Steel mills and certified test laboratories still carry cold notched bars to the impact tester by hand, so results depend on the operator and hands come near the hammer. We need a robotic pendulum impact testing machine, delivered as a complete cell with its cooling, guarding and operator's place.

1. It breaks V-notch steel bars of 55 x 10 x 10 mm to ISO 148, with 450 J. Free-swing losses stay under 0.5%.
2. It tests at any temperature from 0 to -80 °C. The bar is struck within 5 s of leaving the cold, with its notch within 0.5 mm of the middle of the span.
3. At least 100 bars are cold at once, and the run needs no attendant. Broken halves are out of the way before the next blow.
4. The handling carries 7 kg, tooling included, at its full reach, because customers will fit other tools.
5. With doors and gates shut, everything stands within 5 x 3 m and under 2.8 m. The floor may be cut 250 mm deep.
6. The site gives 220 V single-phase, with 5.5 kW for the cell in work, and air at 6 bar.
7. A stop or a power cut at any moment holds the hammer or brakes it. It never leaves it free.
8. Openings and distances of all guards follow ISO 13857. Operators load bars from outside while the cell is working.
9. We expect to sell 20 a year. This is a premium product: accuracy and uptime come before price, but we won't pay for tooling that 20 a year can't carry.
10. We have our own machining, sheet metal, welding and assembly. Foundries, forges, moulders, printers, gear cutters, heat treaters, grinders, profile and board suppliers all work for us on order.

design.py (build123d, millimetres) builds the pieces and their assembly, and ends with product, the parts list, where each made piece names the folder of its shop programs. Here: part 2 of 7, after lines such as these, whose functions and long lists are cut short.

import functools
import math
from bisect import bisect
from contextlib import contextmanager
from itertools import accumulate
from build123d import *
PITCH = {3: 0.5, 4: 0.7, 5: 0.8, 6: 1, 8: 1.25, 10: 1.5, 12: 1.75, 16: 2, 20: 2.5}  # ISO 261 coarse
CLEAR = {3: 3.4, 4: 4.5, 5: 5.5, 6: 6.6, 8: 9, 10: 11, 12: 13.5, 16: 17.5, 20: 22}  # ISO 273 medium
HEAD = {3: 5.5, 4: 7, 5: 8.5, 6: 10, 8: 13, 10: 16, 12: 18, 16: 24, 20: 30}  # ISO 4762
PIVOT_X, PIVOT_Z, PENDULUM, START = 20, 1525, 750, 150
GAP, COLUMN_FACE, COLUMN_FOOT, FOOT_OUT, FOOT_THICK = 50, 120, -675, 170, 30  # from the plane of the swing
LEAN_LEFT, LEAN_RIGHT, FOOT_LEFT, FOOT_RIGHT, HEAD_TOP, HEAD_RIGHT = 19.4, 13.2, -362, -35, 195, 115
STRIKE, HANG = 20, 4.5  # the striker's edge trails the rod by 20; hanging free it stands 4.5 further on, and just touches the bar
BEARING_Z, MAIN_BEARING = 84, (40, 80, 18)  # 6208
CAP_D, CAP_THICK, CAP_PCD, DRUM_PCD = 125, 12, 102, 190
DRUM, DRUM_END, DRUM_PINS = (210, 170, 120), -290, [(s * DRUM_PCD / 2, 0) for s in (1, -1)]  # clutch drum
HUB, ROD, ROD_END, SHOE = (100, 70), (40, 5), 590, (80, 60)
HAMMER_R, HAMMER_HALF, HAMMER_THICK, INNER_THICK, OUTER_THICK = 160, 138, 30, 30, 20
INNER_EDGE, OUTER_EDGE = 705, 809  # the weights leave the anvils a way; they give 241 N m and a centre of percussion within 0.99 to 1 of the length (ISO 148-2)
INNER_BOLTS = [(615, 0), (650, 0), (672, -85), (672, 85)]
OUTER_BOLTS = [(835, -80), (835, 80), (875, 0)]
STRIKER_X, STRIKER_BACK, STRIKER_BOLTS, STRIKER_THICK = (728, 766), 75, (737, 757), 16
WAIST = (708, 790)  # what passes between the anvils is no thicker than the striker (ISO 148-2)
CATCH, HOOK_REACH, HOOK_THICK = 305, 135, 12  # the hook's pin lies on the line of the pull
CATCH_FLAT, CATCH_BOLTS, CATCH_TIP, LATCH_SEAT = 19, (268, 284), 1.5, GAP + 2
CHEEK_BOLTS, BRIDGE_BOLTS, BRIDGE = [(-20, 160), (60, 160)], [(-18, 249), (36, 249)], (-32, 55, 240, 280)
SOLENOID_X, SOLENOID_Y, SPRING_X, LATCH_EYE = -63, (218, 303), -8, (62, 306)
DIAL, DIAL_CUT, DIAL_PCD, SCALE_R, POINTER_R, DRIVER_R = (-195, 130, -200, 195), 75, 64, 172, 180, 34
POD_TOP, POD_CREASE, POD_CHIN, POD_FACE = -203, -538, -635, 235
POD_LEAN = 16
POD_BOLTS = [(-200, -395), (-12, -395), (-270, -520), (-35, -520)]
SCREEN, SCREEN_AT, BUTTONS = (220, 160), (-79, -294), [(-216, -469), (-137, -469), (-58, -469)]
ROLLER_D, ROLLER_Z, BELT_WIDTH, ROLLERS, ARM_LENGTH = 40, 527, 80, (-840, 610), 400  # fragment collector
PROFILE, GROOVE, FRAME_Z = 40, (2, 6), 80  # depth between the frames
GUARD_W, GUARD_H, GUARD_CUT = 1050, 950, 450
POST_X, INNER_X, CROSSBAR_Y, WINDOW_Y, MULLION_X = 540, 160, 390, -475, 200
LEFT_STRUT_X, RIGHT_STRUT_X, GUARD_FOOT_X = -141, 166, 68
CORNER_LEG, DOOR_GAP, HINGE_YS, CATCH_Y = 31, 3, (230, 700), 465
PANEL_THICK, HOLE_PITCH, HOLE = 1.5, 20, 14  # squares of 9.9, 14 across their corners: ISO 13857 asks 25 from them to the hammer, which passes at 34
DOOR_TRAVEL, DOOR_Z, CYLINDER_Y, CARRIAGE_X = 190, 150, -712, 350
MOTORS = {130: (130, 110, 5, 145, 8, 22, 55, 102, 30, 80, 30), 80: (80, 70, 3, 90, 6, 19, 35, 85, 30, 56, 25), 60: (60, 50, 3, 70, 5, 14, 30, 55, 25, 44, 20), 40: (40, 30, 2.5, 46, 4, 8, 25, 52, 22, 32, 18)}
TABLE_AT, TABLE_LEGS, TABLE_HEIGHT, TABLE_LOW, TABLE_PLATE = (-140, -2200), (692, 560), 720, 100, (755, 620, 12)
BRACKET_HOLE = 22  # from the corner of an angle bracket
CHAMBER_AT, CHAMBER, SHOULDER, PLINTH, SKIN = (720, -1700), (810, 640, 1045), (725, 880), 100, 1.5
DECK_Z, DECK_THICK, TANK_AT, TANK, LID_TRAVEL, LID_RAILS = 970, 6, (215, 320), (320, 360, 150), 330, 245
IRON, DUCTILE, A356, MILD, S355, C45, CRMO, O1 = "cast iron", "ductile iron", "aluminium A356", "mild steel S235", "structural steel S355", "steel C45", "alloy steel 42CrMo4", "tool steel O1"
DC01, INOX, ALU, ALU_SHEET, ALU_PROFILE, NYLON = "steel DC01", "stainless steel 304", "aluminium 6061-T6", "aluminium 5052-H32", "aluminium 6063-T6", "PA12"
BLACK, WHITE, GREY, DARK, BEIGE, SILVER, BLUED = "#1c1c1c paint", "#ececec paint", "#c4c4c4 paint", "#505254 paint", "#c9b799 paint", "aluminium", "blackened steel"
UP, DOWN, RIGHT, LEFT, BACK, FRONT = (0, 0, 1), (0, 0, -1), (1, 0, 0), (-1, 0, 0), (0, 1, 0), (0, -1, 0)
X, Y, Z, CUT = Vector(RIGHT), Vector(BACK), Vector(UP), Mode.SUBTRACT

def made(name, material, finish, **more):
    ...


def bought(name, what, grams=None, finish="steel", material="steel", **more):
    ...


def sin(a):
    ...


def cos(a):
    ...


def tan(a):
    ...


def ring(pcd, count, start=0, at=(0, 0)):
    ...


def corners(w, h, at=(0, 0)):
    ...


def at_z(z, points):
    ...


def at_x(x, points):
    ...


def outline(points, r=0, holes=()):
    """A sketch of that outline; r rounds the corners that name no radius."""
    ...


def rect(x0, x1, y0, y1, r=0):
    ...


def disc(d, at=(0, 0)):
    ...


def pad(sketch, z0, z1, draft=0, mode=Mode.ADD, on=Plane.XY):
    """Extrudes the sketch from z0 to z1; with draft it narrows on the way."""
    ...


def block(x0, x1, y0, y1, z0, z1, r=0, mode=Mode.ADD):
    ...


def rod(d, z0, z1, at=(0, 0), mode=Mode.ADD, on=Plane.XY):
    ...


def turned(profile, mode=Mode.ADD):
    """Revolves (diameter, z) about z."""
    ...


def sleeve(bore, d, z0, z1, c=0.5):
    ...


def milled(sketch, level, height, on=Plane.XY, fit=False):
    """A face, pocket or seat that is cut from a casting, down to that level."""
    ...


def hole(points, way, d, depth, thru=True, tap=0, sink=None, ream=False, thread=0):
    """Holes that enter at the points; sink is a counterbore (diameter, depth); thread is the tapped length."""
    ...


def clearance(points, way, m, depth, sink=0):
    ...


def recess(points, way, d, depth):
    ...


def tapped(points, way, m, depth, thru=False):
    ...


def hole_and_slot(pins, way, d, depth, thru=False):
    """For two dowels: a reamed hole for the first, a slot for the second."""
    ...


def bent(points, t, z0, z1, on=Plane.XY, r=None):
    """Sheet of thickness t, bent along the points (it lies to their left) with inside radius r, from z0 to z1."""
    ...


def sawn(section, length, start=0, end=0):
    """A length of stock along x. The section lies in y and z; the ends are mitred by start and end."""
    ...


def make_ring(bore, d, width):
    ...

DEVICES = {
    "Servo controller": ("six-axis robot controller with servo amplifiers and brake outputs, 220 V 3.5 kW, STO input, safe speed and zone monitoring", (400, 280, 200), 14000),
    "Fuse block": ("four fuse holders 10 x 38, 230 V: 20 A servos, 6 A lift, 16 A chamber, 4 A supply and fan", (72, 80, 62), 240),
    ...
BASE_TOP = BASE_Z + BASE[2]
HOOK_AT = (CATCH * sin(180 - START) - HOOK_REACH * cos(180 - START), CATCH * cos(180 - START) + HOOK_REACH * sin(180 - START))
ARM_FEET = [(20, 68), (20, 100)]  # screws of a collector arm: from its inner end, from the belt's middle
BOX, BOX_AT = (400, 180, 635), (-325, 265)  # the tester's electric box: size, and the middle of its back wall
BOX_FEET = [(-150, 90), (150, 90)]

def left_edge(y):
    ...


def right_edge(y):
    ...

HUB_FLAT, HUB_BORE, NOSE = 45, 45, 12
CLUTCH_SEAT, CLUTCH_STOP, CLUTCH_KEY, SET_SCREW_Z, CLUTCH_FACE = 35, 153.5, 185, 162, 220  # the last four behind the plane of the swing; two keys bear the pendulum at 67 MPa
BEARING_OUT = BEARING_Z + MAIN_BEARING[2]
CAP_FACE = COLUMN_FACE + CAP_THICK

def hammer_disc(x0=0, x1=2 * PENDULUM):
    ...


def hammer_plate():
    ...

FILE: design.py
@made("Hammer", C45, DARK)
def make_hammer():
    half, thin, (x0, x1) = HAMMER_THICK / 2, STRIKER_THICK / 2, STRIKER_X
    with BuildPart() as hammer:
        pad(hammer_plate(), -half, half)
        milled(rect(ROD_END - 30, ROD_END + SHOE[0], -SHOE[1] / 2 - 0.1, SHOE[1] / 2 + 0.1, 9.5), -half - 0.5, HAMMER_THICK + 0.5)
        milled(rect(*WAIST, 10, HAMMER_HALF + 20, 7), thin, half - thin)
        milled(rect(*WAIST, -HAMMER_HALF - 20, -10, 7), thin, half - thin, Plane.XY.rotated((180, 0, 0)))
        milled(rect(x0 - 0.1, x1 + 0.1, 30, STRIKER_BACK) + [disc(7, (x, STRIKER_BACK - 2)) for x in (x0 + 2, x1 - 2)], -thin - 0.5, STRIKER_THICK + 0.5, fit=True)  # the striker's slot
        tapped(at_z(half, INNER_BOLTS[2:] + OUTER_BOLTS), DOWN, 12, HAMMER_THICK, thru=True)
        clearance([(x, HAMMER_HALF, 0) for x in STRIKER_BOLTS], FRONT, 6, HAMMER_HALF - STRIKER_BACK, sink=7)
    return hammer.part


def weight(sketch, thick, bolts):
    with BuildPart() as cheek:
        pad(sketch, 0, thick)
        clearance(at_z(thick, bolts), DOWN, 12, thick, sink=13)
    return cheek.part


@made("Inner weight", MILD, DARK)
def make_inner_weight():
    return weight(hammer_disc(ROD_END + 8, INNER_EDGE), INNER_THICK, INNER_BOLTS)


@made("Outer weight", MILD, DARK)
def make_outer_weight():
    return weight(hammer_disc(OUTER_EDGE), OUTER_THICK, OUTER_BOLTS)


@made("Striker", O1, "steel")
def make_striker():  # ISO 148: 16 thick, 30 degrees, radius 2
    point = STRIKE - (2 / sin(15) - 2)
    with BuildPart() as striker:
        pad(outline([(point, 0, 2), (point + 8 / tan(15), -8), (STRIKER_BACK, -8), (STRIKER_BACK, 8), (point + 8 / tan(15), 8)]), *STRIKER_X, on=Plane.YZ)
        tapped([(x, STRIKER_BACK, 0) for x in STRIKER_BOLTS], FRONT, 6, 16)
    return striker.part


@made("Front cap", C45, BLUED)
def make_front_cap():  # it clamps the locating bearing and carries the dial and pointer
    d = MAIN_BEARING[1] - 0.05
    with BuildPart() as cap:
        turned([(70, BEARING_OUT), (d - 1, BEARING_OUT), (d, BEARING_OUT + 0.5), (d, COLUMN_FACE), (CAP_D, COLUMN_FACE), (CAP_D, CAP_FACE - 1), (CAP_D - 2, CAP_FACE), (36, CAP_FACE), (36, CAP_FACE + 7),
                (20, CAP_FACE + 7), (20, CAP_FACE + 17.5), (19, CAP_FACE + 18), (NOSE + 2, CAP_FACE + 18), (NOSE + 2, COLUMN_FACE - 2), (70, COLUMN_FACE - 2)])
        clearance(at_z(CAP_FACE, ring(CAP_PCD, 4, 45)), DOWN, 8, CAP_THICK, sink=8)
        tapped(at_z(CAP_FACE, ring(DIAL_PCD, 3, 30)), DOWN, 4, 8)
    return cap.part


@made("Rear cap", C45, BLUED)
def make_rear_cap():  # it leaves the rear bearing 1 to float
    d = MAIN_BEARING[1] - 0.05
    with BuildPart() as cap:
        turned([(70, BEARING_OUT + 1), (d - 1, BEARING_OUT + 1), (d, BEARING_OUT + 1.5), (d, COLUMN_FACE), (CAP_D, COLUMN_FACE), (CAP_D, CAP_FACE - 1), (CAP_D - 2, CAP_FACE), (39, CAP_FACE), (39, COLUMN_FACE - 2), (70, COLUMN_FACE - 2)])
        clearance(at_z(CAP_FACE, ring(CAP_PCD, 4, 45)), DOWN, 8, CAP_THICK, sink=8)
        tapped(at_z(CAP_FACE, ring(DIAL_PCD, 3, 30)), DOWN, 4, 8)
    return cap.part



ENCODER = "hollow-shaft incremental encoder, 3600 lines, bore 38, 24 V"
CLUTCH = "spring-applied friction clutch, slips at 400 N m, opened clear by 24 V 60 W, bore 35"
LIFT = "worm gear motor, two stages, 400:1, 0.55 kW 220 V with brake, output shaft 35 with two keys"
PLATE_IN, PLATE_OUT = -DRUM_END, -DRUM_END + 26
LIFT_PCD, FIELD_PCD, DRUM_LEADS = 130, 90, (142, 266)


@bought("Encoder housing", ENCODER, 260, "black plastic", "aluminium")
def make_encoder_housing():
    with BuildPart() as housing:
        pad(disc(84) - disc(48.2), 0, 18)
        clearance(at_z(18, ring(DIAL_PCD, 3, 30)), DOWN, 4, 18, sink=5)
    return housing.part


bought("Encoder hub", ENCODER, 90)(lambda: make_ring(37.98, 48, 20))


def clutch_half(z0, z1, d, hub_end, set_screws=()):
    with BuildPart() as half:
        pad(disc(d) - disc(CLUTCH_SEAT - 0.02), z0, z1)
        pad(disc(60) - disc(CLUTCH_SEAT - 0.02), z0, hub_end)
        block(-5, 5, -CLUTCH_SEAT / 2 - 3.3, CLUTCH_SEAT / 2 + 3.3, min(z0, z1, hub_end), max(z0, z1, hub_end), mode=CUT)
        for z in set_screws:
            tapped([(30, 0, z)], LEFT, 6, 13, thru=True)
    return half.part


def make_set_screw(m, length, socket):
    with BuildPart() as screw:
        turned([(0, -length), (m - 2 * PITCH[m], -length), (m, PITCH[m] - length), (m, 0), (0, 0)])
        pad(outline(ring(m / 2 / cos(30), 6)), -socket, 0, mode=CUT)
    return screw.part


bought("Set screw", "ISO4026 M6x12")(lambda: make_set_screw(6, 12, 3.5))


bought("Clutch armature", f"armature of a {CLUTCH}", 3000)(lambda: clutch_half(CLUTCH_FACE, CLUTCH_FACE - 20, 150, CLUTCH_STOP, [SET_SCREW_Z]))
bought("Clutch rotor", f"rotor of a {CLUTCH}", 3400)(lambda: clutch_half(CLUTCH_FACE, CLUTCH_FACE + 22, 150, PLATE_IN - 8))


@bought("Clutch field", f"field coil of a {CLUTCH}", 3200, BLUED)
def make_clutch_field():
    face = CLUTCH_FACE + 22.4
    with BuildPart() as field:
        pad(disc(150) - disc(61), face, PLATE_IN)
        clearance(at_z(face, ring(FIELD_PCD, 4)), UP, 6, PLATE_IN - face, sink=PLATE_IN - 8 - face)
    return field.part


@made("Clutch drum", S355, BLACK)
def make_clutch_drum():
    with BuildPart() as drum:
        sleeve(DRUM[1], DRUM[0], COLUMN_FACE, PLATE_OUT - 4, 1)
        tapped(at_z(COLUMN_FACE, ring(DRUM_PCD, 4, 45)), UP, 10, 24)
        hole_and_slot(at_z(COLUMN_FACE, DRUM_PINS), UP, 8, 15)
        for x, y in ring(DRUM[0], 4, 45):
            clearance([(x, y, PLATE_IN + 11)], (-x, -y, 0), 8, (DRUM[0] - DRUM[1]) / 2 + 1, sink=9)
        hole([(0, -DRUM[0] / 2, z) for z in (*DRUM_LEADS, SET_SCREW_Z)], BACK, 10, 22)  # two cable ways; a key reaches the set screw while the pendulum hangs
    return drum.part


@made("Drive plate", S355, BLACK)
def make_drive_plate():
    d = DRUM[1] - 0.06
    with BuildPart() as plate:
        turned([(50, PLATE_IN), (d - 2, PLATE_IN), (d, PLATE_IN + 1), (d, PLATE_OUT - 4), (DRUM[0], PLATE_OUT - 4), (DRUM[0], PLATE_OUT + 3), (DRUM[0] - 2, PLATE_OUT + 4), (50, PLATE_OUT + 4)])
        clearance(at_z(PLATE_IN, ring(LIFT_PCD, 4, 22.5)), UP, 10, 30, sink=11)
        tapped(at_z(PLATE_IN, ring(FIELD_PCD, 4)), UP, 6, 14)
        for x, y in ring(d, 4, 45):
            tapped([(x, y, PLATE_IN + 11)], (-x, -y, 0), 8, 16)
    return plate.part


@bought("Lift gear motor", LIFT, 27000, "#3c4a5c paint", "aluminium")
def make_lift_gear_motor():
    face = PLATE_OUT + 4
    with BuildPart() as case:
        rod(160, face, face + 22)
        rod(110, face + 22, face + 45)
        block(-85, 140, -120, 95, face + 45, face + 165, r=30)
        rod(90, face + 165, face + 200)
        for d, y0, y1 in ((90, 120, 150), (160, 150, 195), (140, 195, 430)):
            rod(d, y0, y1, (75, face + 105), on=Plane.XZ)
        block(35, 115, -320, -230, face - 5, face + 45, r=6)  # terminal box
        rod(CLUTCH_SEAT + 0.1, face, face + 160, mode=CUT)
        tapped(at_z(face, ring(LIFT_PCD, 4, 22.5)), UP, 10, 20)
    return case.part


@bought("Lift shaft", LIFT, 1900)
def make_lift_shaft():
    with BuildPart() as shaft:
        rod(CLUTCH_SEAT, CLUTCH_FACE + 2, PLATE_OUT + 163.9)
        block(-5, 5, -CLUTCH_SEAT / 2 - 3, CLUTCH_SEAT / 2 + 3, CLUTCH_FACE + 4, PLATE_IN - 10)
    return shaft.part


# ---------------------------------------------------------------- latch

LATCH_FACE, CHEEK_THICK, HOOK_PIN, RELEASE = LATCH_SEAT - 0.02, 10, 20, 14  # it slides in between the columns' milled faces
LATCH_HALF = LATCH_FACE - CHEEK_THICK
SOLENOID = "pull solenoid 24 V 40 W, 100 N, stroke 14"
SOLENOID_BOLTS = [(268, -20), (268, 20)]
FLAG, SWITCH_GAP, SWITCH_LONG = 11.5, 1.5, 60  # the closed hook covers the switch to 2.5 past its middle, and opens by 5 there
SPRING, SPRING_FITTED = (18, 2), HOOK_AT[1] - 10 - (BRIDGE[3] - 8)  # across, wire


@made("Latch cheek", MILD, BLACK)
def make_latch_cheek():
    with BuildPart() as cheek:
        pad(outline([(-45, 135, 8), (95, 135, 8), (95, 200), (72, 358, 22), (2, 358, 22), (-50, 200)]), 0, CHEEK_THICK)
        hole([(0, 225, CHEEK_THICK)], DOWN, 14, CHEEK_THICK)
        tapped(at_z(CHEEK_THICK, CHEEK_BOLTS), DOWN, 10, CHEEK_THICK, thru=True)
        clearance(at_z(CHEEK_THICK, BRIDGE_BOLTS + [HOOK_AT]), DOWN, 8, CHEEK_THICK)
        hole([(*LATCH_EYE, CHEEK_THICK)], DOWN, 12.5, CHEEK_THICK)
    return cheek.part


@made("Latch bridge", MILD, BLACK)
def make_latch_bridge():
    x0, x1, y0, y1 = BRIDGE
    with BuildPart() as bridge:
        block(x0, x1, y0, y1, -LATCH_HALF, LATCH_HALF)
        for s in (-1, 1):
            tapped(at_z(s * LATCH_HALF, BRIDGE_BOLTS), (0, 0, -s), 8, 16)
        recess(at_x(x1, SOLENOID_BOLTS), LEFT, 11, 40)
        clearance(at_x(x0, SOLENOID_BOLTS), RIGHT, 6, x1 - x0 - 40)
        tapped([(x1, 255, 0)], LEFT, 6, 12)
        recess([(SPRING_X, y1, 0)], FRONT, SPRING[0] + 1, 8)
    return bridge.part


@made("Hook pin", CRMO, "steel")
def make_hook_pin():
    with BuildPart() as pin:
        turned([(0, -LATCH_HALF), (HOOK_PIN - 1, -LATCH_HALF), (HOOK_PIN - 0.08, 0.5 - LATCH_HALF), (HOOK_PIN - 0.08, LATCH_HALF - 0.5), (HOOK_PIN - 1, LATCH_HALF), (0, LATCH_HALF)])
        for s in (-1, 1):
            tapped([(0, 0, s * LATCH_HALF)], (0, 0, -s), 8, 16)
    return pin.part


@made("Hook spacer", "phosphor bronze", "bronze")
def make_hook_spacer():
    with BuildPart() as spacer:
        sleeve(HOOK_PIN, 30, 0, LATCH_HALF - HOOK_THICK / 2 - 0.1)
    return spacer.part


@made("Hook", CRMO, BLUED)
def make_hook():
    """About its pin, which lies on the line of the pull. The beak is drawn along the rod (u) and toward it (v), the tail level."""
    a, tail, spring = 180 - START, SOLENOID_X - HOOK_AT[0], SPRING_X - HOOK_AT[0]
    beak = lambda u, v, r=1: (u * sin(a) + v * cos(a), u * cos(a) - v * sin(a), r)
    tooth = HOOK_REACH - 45
    with BuildPart() as hook:
        pad(outline([(tail - 18, -10, 6), (spring - 3, -10, 0), (spring - 3, -16, 2), (spring + 3, -16, 2), (spring + 3, -10, 0), (-22, -10, 4), (-12, -22, 10), (6, -23, 5), beak(-FLAG, 43, 3), beak(3, 55, 8), beak(3, tooth, 1.6), beak(-10, tooth, CATCH_TIP),
                     beak(-10, tooth + 6), beak(12, tooth + 21, 3), beak(24, tooth - 5, 10), (8, 24, 20), (-30, 12, 30), (tail - 18, 10, 6)]), -HOOK_THICK / 2, HOOK_THICK / 2)
        milled(rect(tail - 7, tail + 5, -3.1, 3.1, 3.1), -HOOK_THICK / 2 - 0.5, HOOK_THICK + 0.5)
        hole([(0, 0, HOOK_THICK / 2)], DOWN, HOOK_PIN, HOOK_THICK, ream=True)
    return hook.part


@made("Hook spring", "spring steel", "steel")
def make_hook_spring():
    return make_ring(SPRING[0] - 2 * SPRING[1], SPRING[0], SPRING_FITTED)


@bought("Solenoid", SOLENOID, 1500, "#2c2c2c paint")
def make_solenoid():
    half = BRIDGE[0] - SOLENOID_X
    with BuildPart() as coil:
        block(-half, half, *SOLENOID_Y, -30, 30, r=3)
        rod(20.2, -SOLENOID_Y[1], -SOLENOID_Y[1] + 6, mode=CUT, on=Plane.XZ)
        rod(24.2, -SOLENOID_Y[1] + 6, -SOLENOID_Y[1] + 46 + RELEASE, mode=CUT, on=Plane.XZ)
        tapped(at_x(half, SOLENOID_BOLTS), LEFT, 6, 10)
    return coil.part


@bought("Plunger", SOLENOID, 200)
def make_plunger():
    with BuildPart() as plunger:
        rod(24, -SOLENOID_Y[1] + 6, -SOLENOID_Y[1] + 46, on=Plane.XZ)
        rod(20, -SOLENOID_Y[1] + 6, -HOOK_AT[1] - 8, on=Plane.XZ)
        block(-12, 12, HOOK_AT[1] - 16, HOOK_AT[1] + 9, -HOOK_THICK / 2 - 0.3, HOOK_THICK / 2 + 0.3, mode=CUT)
        rod(6, -12, 12, (0, HOOK_AT[1]), CUT)
    return plunger.part


def make_dowel(d, length):
    with BuildPart() as dowel:
        turned([(0, 0), (0.8 * d, 0), (d, 0.1 * d), (d, length - 0.1 * d), (0.8 * d, length), (0, length)])
    return dowel.part


bought("Plunger pin", "ISO2338 6x20")(lambda: make_dowel(6, 20))
bought("Driver pin", "ISO2338 4x20")(lambda: make_dowel(4, 20))
for _d, _length in ((12, 50), (8, 60), (8, 24), (5, 12), (4, 12)):
    bought(f"Dowel {_d}x{_length}", f"ISO2338 {_d}x{_length}")(functools.partial(make_dowel, _d, _length))


def stud_unit(d, length, m, stud):
    """A round unit on z = 0 that screws in by its stud."""
    with BuildPart() as unit:
        turned([(0, -stud), (m, -stud), (m, 0), (d, 0), (d, length - 1), (d - 2, length), (0, length)])
    return unit.part


def male(m, stud, pitch=None):
    return [{"male": True, "d": m, "pitch": pitch or PITCH[m], "from": [0, 0, 0], "to": [0, 0, -stud]}]


bought("Latch buffer", "rubber buffer 20 x 22 with stud M6", 14, "black rubber", "rubber", threads=male(6, 10))(lambda: stud_unit(20, 22, 6, 10))


@bought("Latch switch", "inductive proximity switch M12 x 1, range 4, 24 V", 30, "chrome", threads=male(12, SWITCH_LONG, 1))
def make_latch_switch():
    with BuildPart() as switch:
        rod(12, -SWITCH_LONG, 0)
    return switch.part


@bought("Switch nut", "thin nut M12 x 1", 4, "chrome", threads=[{"male": False, "d": 12, "pitch": 1, "from": [0, 0, 0], "to": [0, 0, 4]}])
def make_switch_nut():
    with BuildPart() as nut:
        pad(outline(ring(17 / cos(30), 6)) - disc(12), 0, 4)
    return nut.part


# ---------------------------------------------------------------- dial and panel

POINTER_Z, DRIVER_Z = CAP_FACE + 7, 153
DRIVER_PIN = ring(2 * DRIVER_R, 1, 45.5)[0]  # it reaches the pointer at the top of a free swing


def dial_ticks():
    """The energy scale, every 10 J: (inner point, outer point). The pointer hangs at the rise of a pendulum that has lost that much."""
    moment = 450 / (1 - cos(START))
    rises = [(e, math.degrees(math.acos(max(1 - (450 - e) / moment, -1)))) for e in range(0, 451, 10)]
    return [tuple((r * cos(90 + START - rise), r * sin(90 + START - rise)) for r in (SCALE_R - (18 if e % 50 == 0 else 9), SCALE_R)) for e, rise in rises]


@made("Dial", ALU_SHEET, "#b9b7b4 paint")
def make_dial():
    x0, x1, y0, y1 = DIAL
    with BuildPart() as dial:
        pad(outline([(x0, y0), (x1, y0), (x1, y1), (x0 + DIAL_CUT, y1), (x0, y1 - DIAL_CUT)], 2), 0, 3)
        hole([(0, 0, 3)], DOWN, 37, 3)
        clearance(at_z(3, ring(DIAL_PCD, 3, 30)), DOWN, 4, 3)
        ticks = [[Vector(p) + Z.cross(Vector(a).normalized()) * s for p, s in ((a, -0.2), (b, -0.2), (b, 0.2), (a, 0.2))] for a, b in dial_ticks()]
        pad(Compound([Face(Wire.make_polygon(tick)) for tick in ticks]), 2.7, 3, mode=CUT)
    return dial.part


@made("Pointer", ALU_SHEET, DARK)
def make_pointer():
    with BuildPart() as pointer:
        pad(disc(50) + outline([(-7, 0), (7, 0), (7, 55), (4, 62), (1, POINTER_R), (-1, POINTER_R), (-4, 62), (-7, 55)]), 0, 2)
        hole([(0, 0, 2)], DOWN, 20.25, 2)
    return pointer.part


bought("Pointer washer", "wave spring washer 21 x 27 x 0.2, 2 high when free, 12 N at 0.7", 0.4, "steel", "spring steel")(lambda: make_ring(21, 27, 0.7))


@made("Pointer collar", "brass C360", "brass")
def make_pointer_collar():
    with BuildPart() as collar:
        sleeve(19.96, 36, 0, 8.3)
    return collar.part


@made("Dial driver", ALU, DARK)
def make_dial_driver():
    with BuildPart() as driver:
        pad(disc(84) + rect(-14, 14, -85, 0, 4), 0, 8)
        clearance([(0, 0, 8)], DOWN, 6, 8)
        hole([(*DRIVER_PIN, 8)], DOWN, 4, 8, ream=True)
    return driver.part


POD_LEAD = (-255, 182)  # its cable leaves through the chin


def pod_shape(inset):
    """The pod's outside, or its room that far inside."""
    face, top, chin = POD_FACE - inset, POD_TOP - inset, POD_CHIN + 1.5 * inset
    with BuildPart() as shape:
        pad(outline([(left_edge(-700) + 3 + inset, -700), (right_edge(-700) - 3 - inset, -700), (right_edge(-150) - 3 - inset, -150), (left_edge(-150) + 3 + inset, -150)]), COLUMN_FACE - 1, POD_FACE + 1)
        pad(outline([(top, COLUMN_FACE - inset), (top, face, 8 - inset), (POD_CREASE + inset / 2, face, 20), (chin, COLUMN_FACE + 6), (chin, COLUMN_FACE - inset)]), -400, 200, mode=Mode.INTERSECT, on=Plane.YZ)
    return shape.part


@made("Control pod", NYLON, "#202020 plastic")
def make_control_pod():
    """Stood upright from its slant, as it is printed."""
    with BuildPart() as pod:
        add(pod_shape(0))
        add(pod_shape(3), mode=CUT)
        for spot in POD_BOLTS:  # screw wells
            rod(16, COLUMN_FACE, POD_FACE - 1, spot)
        for s in (-1, 1):  # posts that take a blow on the stop button
            rod(12, COLUMN_FACE, POD_FACE - 1, (BUTTONS[1][0] + 40 * s, BUTTONS[1][1]))
        hole(at_z(POD_FACE, POD_BOLTS), DOWN, CLEAR[5], POD_FACE - COLUMN_FACE, sink=(11, POD_FACE - COLUMN_FACE - 6))
        pad(outline(corners(SCREEN[0] - 44, SCREEN[1] - 24, SCREEN_AT)), POD_FACE - 3, POD_FACE, mode=CUT)
        clearance(at_z(POD_FACE, corners(SCREEN[0] - 30, SCREEN[1] - 50, SCREEN_AT)), DOWN, 4, 3)
        hole(at_z(POD_FACE, BUTTONS), DOWN, 22.5, 3)  # IEC 60947 cut-outs
        hole([(POD_LEAD[0], -605, POD_LEAD[1])], BACK, 9, 30)
        add(pod.part.rotate(Axis.Z, POD_LEAN), mode=Mode.REPLACE)
    return pod.part


@bought("Touch screen", "touch panel 10 inch, 24 V 8 W", 900, "#989898 plastic", "ABS")
def make_touch_screen():
    w, h = SCREEN
    with BuildPart() as screen:
        pad(outline(corners(w, h), 5), 0, 12)
        pad(outline(corners(w - 45, h - 25)), -35, 0)
        pad(outline(corners(w - 30, h - 30)), 11, 12, mode=CUT)
        tapped(at_z(0, corners(w - 30, h - 50)), UP, 4, 7)
    return screen.part


def make_button(d, height):
    with BuildPart() as button:
        turned([(0, -40), (20, -40), (20, -16), (22, -16), (22, 0), (29, 0), (29, 5), (22, 6), (22, height - 9), (d, height - 8), (d, height - 3), (d - 8, height), (0, height)])
    return button.part


bought("Green button", "push button 22 mm, green, 24 V", 45, "#5fae22 plastic", "PC", threads=male(22, 16, 1.5))(lambda: make_button(26, 16))
bought("Stop button", "emergency stop button 22 mm, two break contacts, 24 V", 70, "#c81e1e plastic", "PC", threads=male(22, 16, 1.5))(lambda: make_button(40, 30))
bought("Button nut", "ring nut M22 x 1.5", 5, "black plastic", "PA6", threads=[{"male": False, "d": 22, "pitch": 1.5, "from": [0, 0, 0], "to": [0, 0, 8]}])(lambda: make_ring(22, 30, 8))

# ---------------------------------------------------------------- fragment collector (x outward from an arm's inner end, z from the base's top)

ARM_INSIDE, AXLE_Z = 45, ROLLER_Z - BASE_TOP
DRUM_MOTOR = "drum motor 40 x 88 for a conveyor, 24 V 20 W, geared"


def collector_arm(side):
    with BuildPart() as arm:
        bent([(ARM_INSIDE, 31), (ARM_INSIDE, 0), (115, 0)], 3, 0, 40, Plane.YZ)
        pad(outline([(0, 6), (46, 6), (46, 0), (165, 0), (315, -38), (ARM_LENGTH, -38, 3), (ARM_LENGTH, 31, 3), (0, 31)]), -ARM_INSIDE - 3, -ARM_INSIDE, on=Plane.XZ)
        block(40, 46, ARM_INSIDE, ARM_INSIDE + 3, 5, 8, mode=CUT)  # bend relief
        pad(outline(corners(24, CLEAR[6], (ARM_LENGTH - 35, AXLE_Z)), CLEAR[6] / 2), -ARM_INSIDE - 3, -ARM_INSIDE, mode=CUT, on=Plane.XZ)  # the slot tensions and tracks the belt
        if side < 0:
            mirror(about=Plane.XZ, mode=Mode.REPLACE)
        clearance([(x, side * y, 3) for x, y in ARM_FEET], DOWN, 8, 3)
    return arm.part


@made("Collector arm left", MILD, BLACK)
def make_collector_arm_left():
    return collector_arm(1)


@made("Collector arm right", MILD, BLACK)
def make_collector_arm_right():
    return collector_arm(-1)


def axle(d):
    seat = 12.01  # k5
    with BuildPart() as shaft:
        turned([(0, -ARM_INSIDE), (11, -ARM_INSIDE), (seat, 0.5 - ARM_INSIDE), (seat, -36), (d, -36), (d, 36), (seat, 36), (seat, ARM_INSIDE - 0.5), (11, ARM_INSIDE), (0, ARM_INSIDE)])
        for s in (-1, 1):
            tapped([(0, 0, s * ARM_INSIDE)], (0, 0, -s), 6, 12)
    return shaft.part


@made("Idler axle", C45, "steel")
def make_idler_axle():
    return axle(15)


@made("Idler roller", ALU, SILVER)
def make_idler_roller():
    seat = 27.98  # bearings 6001, pressed in
    with BuildPart() as roller:
        turned([(29, -44), (ROLLER_D - 1, -44), (ROLLER_D, -43.5), (ROLLER_D, 43.5), (ROLLER_D - 1, 44), (29, 44), (seat, 43.5), (seat, 36), (24, 36), (24, -36), (seat, -36), (seat, -43.5)])
    return roller.part


bought("Roller motor", DRUM_MOTOR, 380)(lambda: axle(32))


@bought("Drive roller", DRUM_MOTOR, 220)
def make_drive_roller():
    with BuildPart() as shell:
        turned([(12.1, -44), (ROLLER_D, -44), (ROLLER_D, 44), (12.1, 44), (12.1, 36.1), (33, 36.1), (33, -36.1), (12.1, -36.1)])
    return shell.part


@bought("Collector belt", "endless conveyor belt 80 x 2, 3026 long", 580, "black rubber", "rubber")
def make_collector_belt():
    run = lambda r: rect(ROLLERS[0] - r, ROLLERS[1] + r, -r, r, r)
    with BuildPart() as belt:
        pad(run(ROLLER_D / 2 + 2) - run(ROLLER_D / 2), -BELT_WIDTH / 2, BELT_WIDTH / 2)
    return belt.part


BIN, BIN_X = (160, 240, 450), -860  # it stands on the floor under the belt's end, between foundation and fence


@made("Bin shell", DC01, DARK)
def make_bin_shell():
    x, y = BIN[0] / 2, BIN[1] / 2
    with BuildPart() as shell:
        bent([(x, y), (-x, y), (-x, -y), (x, -y)], SKIN, 0, BIN[2])
    return shell.part


@made("Bin floor", DC01, DARK)
def make_bin_floor():  # with the bin's fourth wall
    x, y = BIN[0] / 2, BIN[1] / 2 - SKIN
    with BuildPart() as floor:
        bent([(2 * SKIN - x, 0), (x, 0), (x, BIN[2])], SKIN, -y, y, Plane.XZ)
    return floor.part


# ---------------------------------------------------------------- electric box (z from its back wall toward the door), inside

BOX_DEVICES = {"Tester PLC": (-100, 520), "Inverter": (110, 500), "Valve island": (110, 260), "Release relay": (15, 300), "Dump valve": (110, 105)}
BOARD, BOARD_AT, BOARD_HOLES = (120, 90), (-90, 300), (110, 80)
BOARD_INLET, BOARD_OUTLETS = (20, -36), [(-40, 36), (0, 36), (40, 36)]
BOX_SCREWS, BOX_STUD = corners(BOX[0] - 24, BOX[2] - 24, (0, BOX[2] / 2)), (-90, 190)


@bought("Electric box", "steel enclosure 400 x 635 x 180, IP54, with tapped mounting plate", 13000, "#3a3a3a paint")
def make_electric_box():
    w, d, h = BOX
    with BuildPart() as box:
        block(-w / 2, w / 2, 0, h, 0, d, r=4)
        block(-w / 2 + 2, w / 2 - 2, 2, h - 2, 12, d - 8, r=2, mode=CUT)
        block(-w / 2 + 22, w / 2 - 22, 22, h - 22, d - 8, d, r=5, mode=CUT)
        tapped(at_z(d, BOX_SCREWS), DOWN, 5, 8, thru=True)
        tapped([(x, y + s * (DEVICES[name][1][1] / 2 + 10), 12) for name, (x, y) in BOX_DEVICES.items() for s in (-1, 1)], DOWN, 4, 8)
        tapped(at_z(12, corners(*BOARD_HOLES, BOARD_AT)), DOWN, 3, 8)
        clearance([(x, 2, z) for x, z in BOX_FEET], FRONT, 8, 2)
        block(-120, 120, h - 2, h, 100, 150, mode=CUT)  # brush entries for the cables
        for s in (-1, 1):
            block(*sorted((s * w / 2, s * (w / 2 - 2))), 40, 160, 100, 150, mode=CUT)
    return box.part


@made("Box cover", DC01, "#3a3a3a paint")
def make_box_cover():
    with BuildPart() as cover:
        block(-BOX[0] / 2, BOX[0] / 2, 0, BOX[2], 0, 2, r=4)
        hole(at_z(2, BOX_SCREWS), DOWN, 5.8, 2)  # ISO 273 coarse: they lie far apart, and the box is bought
    return cover.part


@bought("Board pillar", "hexagon spacer M3 x 10, male and female", 2, "brass", "brass", threads=male(3, 6))
def make_board_pillar():
    with BuildPart() as pillar:
        pad(outline(ring(5.5 / cos(30), 6)), 0, 10)
        rod(3, -6, 0)
        tapped([(0, 0, 10)], DOWN, 3, 6)
    return pillar.part


def bare_board(size, holes):
    with BuildPart() as board:
        pad(outline(corners(*size), 3), 0, 1.6)
        hole(at_z(1.6, corners(*holes)), DOWN, 3.2, 1.6)
    return board.part


@made("Driver board", "FR4", "green")
def make_driver_board():  # switches the clutch, the latch solenoid and the collector roller
    return bare_board(BOARD, BOARD_HOLES)


# ================================================================ guard

HALF = PROFILE / 2
RAIL_Y = GUARD_H - HALF
STILE_X, OUTER_X = POST_X + PROFILE, GUARD_W - HALF
MITRE_Y = GUARD_H - HALF / cos(45)  # where a wing's diagonal meets its stile
CORNER_Y = MITRE_Y - (OUTER_X - STILE_X - HALF)
DIAGONAL = (OUTER_X - STILE_X - HALF) / cos(45) - CORNER_LEG
DOOR_X = (INNER_X + HALF + DOOR_GAP, POST_X - HALF - DOOR_GAP)
DOOR_Y = (HALF + DOOR_GAP, RAIL_Y - HALF - DOOR_GAP)
GUARD_FACE, TUCK, SEAT = FRAME_Z + HALF, GROOVE[1] - 0.2, 11  # TUCK: a panel's reach into a groove; SEAT: depth of a joint screw's head
LEFT_RAIL_END, LEFT_SILL_END, WINDOW_START, SILL_START = -115, -445, 40, GUARD_FOOT_X - HALF
RIM_TOP, RIM_SIDE, RIM_SLOPE = (-400, 400), (-300, 300), (170, 430)  # screws of the rim sheets, along their members


def left_strut(y):
    return LEFT_STRUT_X + (y + HALF) * tan(LEAN_LEFT)


def right_strut(y):
    return RIGHT_STRUT_X + (y + HALF) * tan(LEAN_RIGHT)


def profile_section():
    """40 x 40, with a slot 8 front and back, a panel groove on each side, and a core for M8."""
    w, deep = GROOVE
    quarter = [(HALF - deep, w / 2), (HALF, w / 2), (HALF, HALF - 1.5), (HALF - 1.5, HALF), (4, HALF), (4, HALF - 3.5), (10, HALF - 3.5), (10, 10), (6, 6.5)]
    half = quarter + [(-y, z) for y, z in quarter[::-1]]
    voids = [[(a * y, b * z) for y, z in ((12, 17.5), (12, 9), (9.5, 6), (17.8, 6), (17.8, 17.5))] for a in (-1, 1) for b in (-1, 1)]
    return {"type": "polygon", "outline": half + [(-y, -z) for y, z in half], "holes": voids + [ring(6.8 / cos(15), 12, 15)]}


def member(length, ends=(1, 1), cross=(), mitres=(0, 0), slanted=(), rim=(), taps=()):
    """A profile along x. ends: which cores are tapped. cross: (x, side of the head) of the joint screws. slanted: (where a strut's axis meets it, that axis, the screw's grip). rim: (x, side) tapped M5."""
    with BuildPart() as bar:
        sawn(profile_section(), length, *mitres)
        for tap, x, way, mitre in zip(ends, (0, length), (X, -X), mitres):
            if tap:
                back = 4 * tan(abs(mitre))
                tapped([X * x - way * back], way, 8, 26 + back + 8 * bool(mitre))
        for x, side in cross:
            hole([(x, side * HALF, 0)], (0, -side, 0), CLEAR[8], PROFILE, sink=(15, SEAT))
        for spot, way, grip in slanted:
            hole([Vector(spot) - way * (grip + 36)], way, CLEAR[8], grip + 42, sink=(15, 36))
        for x, side in rim:
            tapped([(x, side * HALF, 0)], (0, -side, 0), 5, 13)
        for x, side in taps:
            tapped([(x, side * HALF, 0)], (0, -side, 0), 8, 15)
    return bar.part


LEFT_DOWN, RIGHT_DOWN, SLOPE = Vector(-sin(LEAN_LEFT), -cos(LEAN_LEFT)), Vector(-sin(LEAN_RIGHT), -cos(LEAN_RIGHT)), Vector(cos(45), -sin(45))
INSIDE = POST_X - HALF
STRUT_GRIP, MITRE_DROP = 27, 10  # a wing's screw enters the mitre this far from the core


@made("Guard post", ALU_PROFILE, SILVER)
def make_guard_post():
    return member(2 * GUARD_H, (0, 0), [(GUARD_H + y, 1) for y in (-RAIL_Y, WINDOW_Y, 0, RAIL_Y)])

@made("Left guard post", ALU_PROFILE, SILVER)
def make_left_guard_post():
    return member(GUARD_H + PIVOT_Z - BASE_TOP, (0, 0), [(PIVOT_Z - BASE_TOP + y, 1) for y in (-RAIL_Y, 0, RAIL_Y)])


@made("Top rail", ALU_PROFILE, SILVER)
def make_top_rail():
    return member(2 * INSIDE, cross=[(INSIDE + x, -1) for x in (-INNER_X, INNER_X)], rim=[(INSIDE + x, -1) for x in RIM_TOP])


@made("Inner post", ALU_PROFILE, SILVER)
def make_inner_post():
    return member(RAIL_Y - PROFILE, cross=[(CROSSBAR_Y - HALF, 1)])


@made("Crossbar", ALU_PROFILE, SILVER)
def make_crossbar():
    return member(2 * INNER_X - PROFILE)


@made("Left rail", ALU_PROFILE, SILVER)
def make_left_rail():
    return member(INSIDE + LEFT_RAIL_END, (1, 0), [(INSIDE - INNER_X, -1)], slanted=[((INSIDE + left_strut(-HALF), -HALF), LEFT_DOWN, STRUT_GRIP)])


@made("Right rail", ALU_PROFILE, SILVER)
def make_right_rail():
    return member(INSIDE - INNER_X + HALF, (0, 1), [(HALF, -1)])


@made("Left strut", ALU_PROFILE, SILVER)
def make_left_strut():
    return member((RAIL_Y - PROFILE) / cos(LEAN_LEFT), mitres=(-LEAN_LEFT, -LEAN_LEFT))


@made("Right strut", ALU_PROFILE, SILVER)
def make_right_strut():
    return member((-WINDOW_Y - PROFILE) / cos(LEAN_RIGHT), (1, 0), mitres=(-LEAN_RIGHT, -LEAN_RIGHT))


@made("Left sill", ALU_PROFILE, SILVER)
def make_left_sill():
    return member(INSIDE + LEFT_SILL_END, (1, 0), slanted=[((INSIDE + left_strut(HALF - RAIL_Y), HALF), -LEFT_DOWN, STRUT_GRIP)])


@made("Right sill", ALU_PROFILE, SILVER)
def make_right_sill():
    return member(INSIDE - SILL_START, (0, 1), [(MULLION_X - SILL_START, -1)], taps=[(HALF, -1)])


@made("Window rail", ALU_PROFILE, SILVER)
def make_window_rail():
    return member(INSIDE - WINDOW_START, (0, 1), [(MULLION_X - WINDOW_START, 1)], slanted=[((right_strut(WINDOW_Y + HALF) - WINDOW_START, HALF), -RIGHT_DOWN, STRUT_GRIP)])


@made("Mullion", ALU_PROFILE, SILVER)
def make_mullion():
    return member(RAIL_Y + WINDOW_Y - PROFILE)


@made("Wing stile", ALU_PROFILE, SILVER)
def make_wing_stile():
    return member(2 * GUARD_H, (0, 0), [(GUARD_H + s * (MITRE_Y - MITRE_DROP), 1) for s in (-1, 0, 1)])


@made("Wing rail", ALU_PROFILE, SILVER)
def make_wing_rail():
    return member(OUTER_X - STILE_X - PROFILE)


@made("Wing post", ALU_PROFILE, SILVER)
def make_wing_post():
    return member(2 * (CORNER_Y - CORNER_LEG), cross=[(CORNER_Y - CORNER_LEG, -1)], rim=[(CORNER_Y - CORNER_LEG + y, -1) for y in RIM_SIDE])


@made("Wing diagonal", ALU_PROFILE, SILVER)
def make_wing_diagonal():
    with BuildPart() as bar:
        add(member(DIAGONAL, (0, 1), mitres=(-45, 0), rim=[(x, 1) for x in RIM_SLOPE]))
        tapped([(MITRE_DROP * sin(45), -MITRE_DROP * cos(45), 0)], (1, 1, 0), 8, 19)
    return bar.part


@made("Door stile", ALU_PROFILE, SILVER)
def make_door_stile():
    return member(DOOR_Y[1] - DOOR_Y[0], (0, 0), [(HALF, 1), (DOOR_Y[1] - DOOR_Y[0] - HALF, 1)])


@made("Door bar", ALU_PROFILE, SILVER)
def make_door_bar():
    return member(DOOR_X[1] - DOOR_X[0] - 2 * PROFILE)


@made("Table rail", ALU_PROFILE, SILVER)
def make_table_rail():
    length = TABLE_LEGS[0] - PROFILE
    with BuildPart() as rail:
        add(member(length))
        tapped([(x, -HALF, 0) for x in (BRACKET_HOLE, length - BRACKET_HOLE)], BACK, 5, 9)
    return rail.part


@made("Table side rail", ALU_PROFILE, SILVER)
def make_table_side_rail():
    return member(TABLE_LEGS[1] - PROFILE)


@made("Deck post", ALU_PROFILE, SILVER)
def make_deck_post():
    return member(DECK_Z - DECK_THICK - PLINTH - 2)


@made("Corner joint", ALU, DARK)
def make_corner_joint():
    """About the point where post and diagonal would cross."""
    out, seat = Vector(cos(45), sin(45)) * HALF, CORNER_LEG - 9
    face = -SLOPE * CORNER_LEG
    with BuildPart() as joint:
        pad(outline([(-HALF, -CORNER_LEG), (HALF, -CORNER_LEG), (HALF, HALF * tan(22.5), 3), tuple(face + out)[:2], tuple(face - out)[:2], (-HALF, -HALF * tan(22.5), 4.5)]), -HALF, HALF)
        for way in (-Y, -SLOPE):
            hole([way * -38], way, CLEAR[8], CORNER_LEG + 38, sink=(15, seat + 38))
    return joint.part


@made("Guard foot", ALU, "#8c9092 paint")
def make_guard_foot():
    high = PIVOT_Z - GUARD_H - BASE_TOP
    with BuildPart() as foot:
        block(-HALF, HALF, -HALF, HALF, 0, high)
        block(-HALF, HALF, HALF, 54, 0, 10)
        clearance([(0, 0, 0)], UP, 8, high, sink=high - 12)
        clearance([(0, 42, 10)], DOWN, 8, 10)
    return foot.part


def perforations(points, size):
    """Middles of the square holes, row by row, within a plain margin of the convex outline."""
    edges = [(Vector(a), (Vector(b) - Vector(a)).normalized()) for a, b in zip(points, points[1:] + points[:1])]
    xs, ys, step = [p[0] for p in points], [p[1] for p in points], HOLE_PITCH / 2
    grid = [[(min(xs) + step * (2 * i + j % 2), min(ys) + step * j + 5) for i in range(int((max(xs) - min(xs)) / HOLE_PITCH) + 1)] for j in range(int((max(ys) - min(ys)) / step))]
    rows = [[(x, y) for x, y in row if all(way.X * (y - a.Y) - way.Y * (x - a.X) > size / 2 + TUCK + 0.5 for a, way in edges)] for row in grid]
    return [row for row in rows if row]


def diamond(x, y, size):
    return [(x - size / 2, y), (x, y - size / 2), (x + size / 2, y), (x, y + size / 2)]


def panel(points, size):
    with BuildPart() as sheet:
        holes = [Wire.make_polygon(diamond(x, y, size)) for row in perforations(points, size) for x, y in row]
        add(Solid.extrude(outline(points, holes=holes).moved(Pos(0, 0, -PANEL_THICK / 2)), Z * PANEL_THICK), clean=False)
    return sheet.part


def framed(x0, x1, y0, y1):
    return [(x0 - TUCK, y0 - TUCK), (x1 + TUCK, y0 - TUCK), (x1 + TUCK, y1 + TUCK), (x0 - TUCK, y1 + TUCK)]


IN = HALF - TUCK  # from a member's axis to the edge of the panel in it
WING_EDGE = MITRE_Y + STILE_X + HALF - IN / cos(45)  # x + y along the wing panel's slanted edge
PANELS = {  # outline, and holes across their corners
    "Wing panel": ([(STILE_X + IN, IN), (OUTER_X - IN, IN), (OUTER_X - IN, CORNER_Y - 48), (OUTER_X - 45, WING_EDGE - OUTER_X + 45), (STILE_X + HALF, WING_EDGE - STILE_X - HALF), (STILE_X + IN, WING_EDGE - STILE_X - HALF)], HOLE),
    "Door panel": (framed(DOOR_X[0] + PROFILE, DOOR_X[1] - PROFILE, DOOR_Y[0] + PROFILE, DOOR_Y[1] - PROFILE), HOLE),
    "Rear panel": (framed(INNER_X + HALF, INSIDE, HALF, RAIL_Y - HALF), HOLE),
    "Left panel": ([(-POST_X + IN, IN - RAIL_Y), (left_strut(IN - RAIL_Y) - IN / cos(LEAN_LEFT), IN - RAIL_Y), (left_strut(-IN) - IN / cos(LEAN_LEFT), -IN), (-POST_X + IN, -IN)], HOLE),
    "Right panel": ([(right_strut(WINDOW_Y + IN) + IN / cos(LEAN_RIGHT), WINDOW_Y + IN), (POST_X - IN, WINDOW_Y + IN), (POST_X - IN, -IN), (right_strut(-IN) + IN / cos(LEAN_RIGHT), -IN)], HOLE),
    "Low panel": (framed(MULLION_X + HALF, INSIDE, HALF - RAIL_Y, WINDOW_Y - HALF), HOLE),
}


@made("Wing panel", DC01, "#d6d6d2 paint")
def make_wing_panel():
    return panel(*PANELS["Wing panel"])


@made("Door panel", DC01, "#a9a89e paint")
def make_door_panel():
    return panel(*PANELS["Door panel"])


@made("Rear panel", DC01, "#a9a89e paint")
def make_rear_panel():
    return panel(*PANELS["Rear panel"])


@made("Left panel", DC01, "#a9a89e paint")
def make_left_panel():
    return panel(*PANELS["Left panel"])


@made("Right panel", DC01, "#a9a89e paint")
def make_right_panel():
    return panel(*PANELS["Right panel"])


@made("Low panel", DC01, "#a9a89e paint")
def make_low_panel():
    return panel(*PANELS["Low panel"])


def on_slope(along, out, sx=1, sy=1):
    """A point of a wing's diagonal: along it from the mitre, and outward from its axis."""
    p = Vector(STILE_X + HALF, MITRE_Y) + SLOPE * along + Vector(cos(45), sin(45)) * out
    return sx * p.X, sy * p.Y


@made("Top rim", ALU_SHEET, GREY)
def make_top_rim():
    with BuildPart() as rim:
        bent([on_slope(DIAGONAL, HALF, -1), (-GUARD_W + GUARD_CUT, GUARD_H), (GUARD_W - GUARD_CUT, GUARD_H), on_slope(DIAGONAL, HALF)], PANEL_THICK, -GUARD_FACE, GUARD_FACE, r=1.5)
        clearance([(x, GUARD_H + PANEL_THICK, z) for x in RIM_TOP for z in (-FRAME_Z, FRAME_Z)], FRONT, 5, PANEL_THICK)
        for s in (-1, 1):
            clearance([(*on_slope(a, HALF + PANEL_THICK, s), z) for a in RIM_SLOPE for z in (-FRAME_Z, FRAME_Z)], (-s, -1, 0), 5, PANEL_THICK)
    return rim.part


def rim_strip(x0, x1, screws):
    with BuildPart() as strip:
        block(x0, x1, -GUARD_FACE, GUARD_FACE, 0, PANEL_THICK, r=2)
        clearance([(x, y, PANEL_THICK) for x in screws for y in (-FRAME_Z, FRAME_Z)], DOWN, 5, PANEL_THICK)
    return strip.part


@made("Side rim", ALU_SHEET, GREY)
def make_side_rim():
    return rim_strip(CORNER_LEG - CORNER_Y, CORNER_Y - CORNER_LEG, RIM_SIDE)


@made("Low rim", ALU_SHEET, GREY)
def make_low_rim():
    return rim_strip(0, DIAGONAL, RIM_SLOPE)


HEAD_PLATE_SCREWS = [(x, y) for x in (-100, 100) for y in (CROSSBAR_Y, RAIL_Y)] + [(-130, 0)]
HEAD_PLATE_LEADS = [(PIVOT_X + SOLENOID_X - 12, 260), (PIVOT_X + LATCH_EYE[0], LATCH_EYE[1]), (-128, CATCH_Y), (128, CATCH_Y)]  # solenoid, latch switch, door switches


@made("Head plate", DC01, "#a9a89e paint")
def make_head_plate():  # it shuts the guard above the column, and goes down beside it
    edge = lambda y: PIVOT_X + left_edge(y) - 5
    side, low, right = INNER_X - HALF + 7, HEAD_TOP + 4, PIVOT_X + HEAD_RIGHT + 4
    with BuildPart() as plate:
        pad(outline([(-side, -15), (edge(-15), -15), (edge(low), low, 25), (right, low, 25), (right, low - 40), (side, low - 40), (side, RAIL_Y + 10), (-side, RAIL_Y + 10)], 2), 0, PANEL_THICK)
        clearance(at_z(PANEL_THICK, HEAD_PLATE_SCREWS), DOWN, 5, PANEL_THICK)
        hole(at_z(PANEL_THICK, HEAD_PLATE_LEADS), DOWN, 8, PANEL_THICK)
    return plate.part


TIE_SCREWS = [(-PROFILE, 0), (PROFILE, 0), (0, -58)]


@made("Wing tie", MILD, DARK)
def make_wing_tie():
    with BuildPart() as tie:
        pad(rect(-52, 52, -17, 17, 3) + rect(-13, 13, -70, 70, 3), 0, 5)
        clearance(at_z(5, TIE_SCREWS), DOWN, 5, 5)
    return tie.part


HINGE, HINGE_LEAF = "die-cast hinge 76 x 50 for slot 8", 6
HINGE_SCREWS = (HALF + DOOR_GAP / 2, (-14, 14))


def hinge_leaf(side, knuckles):
    """The pin lies along y on x = 0, level with the leaves' tops."""
    with BuildPart() as leaf:
        block(*sorted((side * 6.3, side * 38)), -25, 25, 0, HINGE_LEAF, r=2)
        for y0, y1 in knuckles:
            rod(11, -y1, -y0, (0, HINGE_LEAF), on=Plane.XZ)
            block(*sorted((0, side * 10)), y0, y1, 0.5, HINGE_LEAF)
        rod(5 if side > 0 else 5.1, -25, 25, (0, HINGE_LEAF), Mode.ADD if side > 0 else CUT, Plane.XZ)
        hole([(side * HINGE_SCREWS[0], y, HINGE_LEAF) for y in HINGE_SCREWS[1]], DOWN, CLEAR[5], HINGE_LEAF, sink=(10.5, 3))
    return leaf.part


bought("Post leaf", HINGE, 55, DARK, "zinc")(lambda: hinge_leaf(1, ((-25, -10), (10, 25))))
bought("Door leaf", HINGE, 50, DARK, "zinc")(lambda: hinge_leaf(-1, ((-9.9, 9.9),)))


@bought("Door handle", "door handle with coded magnet, for slot 8", 70, "#505254 plastic", "PA6")
def make_door_handle():
    with BuildPart() as handle:
        block(-13, 13, -32, 32, 0, 12, r=4)
        block(-43, 52, -15, 15, 12, 24, r=3)
        clearance([(0, -24, 12), (0, 24, 12)], DOWN, 5, 12, sink=7)
    return handle.part


@bought("Door switch", "coded safety switch with holding magnet, 24 V, two channels", 60, "#505254 plastic", "PA6")
def make_door_switch():
    with BuildPart() as switch:
        block(-9, 12, -15, 15, 0, 12, r=2)
        clearance([(0, 0, 12)], DOWN, 5, 12, sink=7)
    return switch.part



ROD_EYE_X, CYLINDER_Z, CYLINDER_ENDS, CYLINDER_EAR = 215, GUARD_FACE + 24, (245, 580), 28
DOOR_CYLINDER = f"air cylinder 25 x {DOOR_TRAVEL}, 6 bar, with two reed switches and a foot"
DOOR_WINDOWS = [[(236, -694), (410, -694), (410, -484), (274, -484)], [(268, -922), (410, -922), (410, -728), (232, -728)]]
DOOR_SCREWS = [(CARRIAGE_X - 18, WINDOW_Y), (CARRIAGE_X + 18, WINDOW_Y), (ROD_EYE_X, CYLINDER_Y - 10), (ROD_EYE_X, CYLINDER_Y + 10), (CARRIAGE_X - 18, -RAIL_Y), (CARRIAGE_X + 18, -RAIL_Y)]


@made("Loading door", ALU_SHEET, BEIGE)
def make_loading_door():
    with BuildPart() as door:
        holes = [Wire.make_polygon(diamond(x, y, HOLE)) for window in DOOR_WINDOWS for row in perforations(window, HOLE) for x, y in row]
        pad(outline([(242, -960), (420, -960), (420, -440), (244, -440), (196, -706), (196, -735), (242, -765)], 3, holes), 0, 3)
        clearance(at_z(3, DOOR_SCREWS), DOWN, 5, 3)
    return door.part


@bought("Door cylinder", DOOR_CYLINDER, 620, "#a9ab6e paint", "aluminium")
def make_door_cylinder():
    x0, x1 = CYLINDER_ENDS
    with BuildPart() as barrel:
        rod(36, x0, x1, on=Plane.YZ)
        block(POST_X - 15, POST_X + 15, -19, 19, -24, 19, r=2)
        block(POST_X - 15, POST_X + 15, -CYLINDER_EAR - 8, CYLINDER_EAR + 8, -24, -19, r=3)
        rod(25.1, x1 - 40 - DOOR_TRAVEL, x1 - 20, mode=CUT, on=Plane.YZ)
        rod(10.1, x0, x1 - 20, mode=CUT, on=Plane.YZ)
        clearance([(POST_X, s * CYLINDER_EAR, -19) for s in (-1, 1)], DOWN, 5, 5)
    return barrel.part


@bought("Door piston", DOOR_CYLINDER, 260)
def make_door_piston():
    x1, top = CYLINDER_ENDS[1], DOOR_Z - CYLINDER_Z
    with BuildPart() as piston:
        rod(25, x1 - 40, x1 - 20, on=Plane.YZ)
        rod(10, ROD_EYE_X, x1 - 40, on=Plane.YZ)
        block(ROD_EYE_X - 10, ROD_EYE_X + 10, -17, 17, -10, top, r=2)
        tapped([(ROD_EYE_X, y, top) for y in (-10, 10)], DOWN, 5, 10)
    return piston.part



MOTOR_NAMES = {130: ("Large motor", 1500, 8200), 80: ("Elbow motor", 750, 3300), 60: ("Wrist motor", 200, 1400), 40: ("Tool motor", 100, 680)}
SHAFT_KEYS = {130: 6, 80: 6, 60: 5}  # square keys DIN 6885 A, fitted as sold
SHAFT_TAPS = {130: 20, 80: 20}  # depth of the thread in the shaft's end, as sold
SHAFT_FLAT = (0.5, 15)  # deep and long, on the motor that has no key, as sold
DRAW_SCREW, DRAW_GRIP = (6, 20), 6  # it holds a reducer's input gear against the end of the motor's shaft


def motor_holes(size):
    return ring(MOTORS[size][3], 4, 45)[:: 2 if size == 40 else 1]


def motor_flange(size):
    return round(size / 10)


def motor_sockets(size):
    """Where the power and the encoder lead end, on the motor's -x side; the smallest motor has flying leads with plugs."""
    frame, stator, brake, cap_d, cap = MOTORS[size][0], *MOTORS[size][7:]
    return [(-frame / 2 - 14, 0, 14 - stator), (-cap_d / 2 - 10, 0, -stator - brake - cap / 2)]


def servo_motor(size):
    """The flange is z = 0 and the shaft points to +z; behind it lie stator, brake and encoder."""
    frame, pilot, high, pcd, m, shaft, reach, stator, brake, cap_d, cap = MOTORS[size]
    name, watts, grams = MOTOR_NAMES[size]
    what = f"AC servo motor {watts} W 220 V 3000 rpm, {frame} frame, with 24 V spring brake and 23-bit absolute encoder"
    key = SHAFT_KEYS.get(size)
    core, flange, back = round(0.5 * frame), motor_flange(size), stator + brake
    barrel = lambda: outline(corners(frame, frame)) & outline(ring((pcd - HEAD[m] - 1.5) / cos(45), 4))

    @bought(f"{name} stator", what, 0.55 * grams, BLACK)
    def housing():
        with BuildPart() as part:
            pad(outline(corners(frame, frame), frame / 10), -flange, 0)
            pad(barrel(), -stator, -flange)
            rod(pilot, 0, high)
            rod(core + 1, -stator + 6, -flange, mode=CUT)
            rod(shaft + 0.1, -stator, high, mode=CUT)
            clearance(at_z(0, motor_holes(size)), DOWN, m, flange)
            if key:
                x, _, z = motor_sockets(size)[0]
                rod(20 if size > 80 else 14, x, 1 - frame / 2, (0, z), on=Plane.YZ)  # keyed socket, with its plug
        return part.part

    @bought(f"{name} rotor", what, 0.25 * grams)
    def rotor():
        with BuildPart() as part:
            rod(shaft, -back - cap / 2, reach)
            rod(core, -stator + 6.1, -flange - 0.1)
            if key:
                pad(rect(-key / 2, key / 2, reach / 3 + 2, reach - 2, key / 2), 0, shaft / 2 + key / 2 - 0.5, on=Plane.YZ)
            else:
                block(shaft / 2 - SHAFT_FLAT[0], shaft, -shaft, shaft, reach - SHAFT_FLAT[1], reach, mode=CUT)
            if size in SHAFT_TAPS:
                tapped([(0, 0, reach)], DOWN, DRAW_SCREW[0], SHAFT_TAPS[size])
        return part.part

    @bought(f"{name} brake", what, 0.15 * grams, BLACK)
    def holding_brake():
        with BuildPart() as part:
            pad(barrel() - disc(shaft + 0.1), -back, -stator)
        return part.part

    @bought(f"{name} encoder", what, 0.05 * grams, "black plastic", "PA6")
    def encoder():
        with BuildPart() as part:
            turned([(shaft + 0.1, -back), (cap_d, -back), (cap_d, -back - cap, 4), (0, -back - cap), (0, -back - cap / 2 - 1), (shaft + 0.1, -back - cap / 2 - 1)])
            if key:
                x, _, z = motor_sockets(size)[1]
                rod(10, x, 3 - cap_d / 2, (0, z), on=Plane.YZ)
        return part.part


for _size in MOTORS:
    servo_motor(_size)
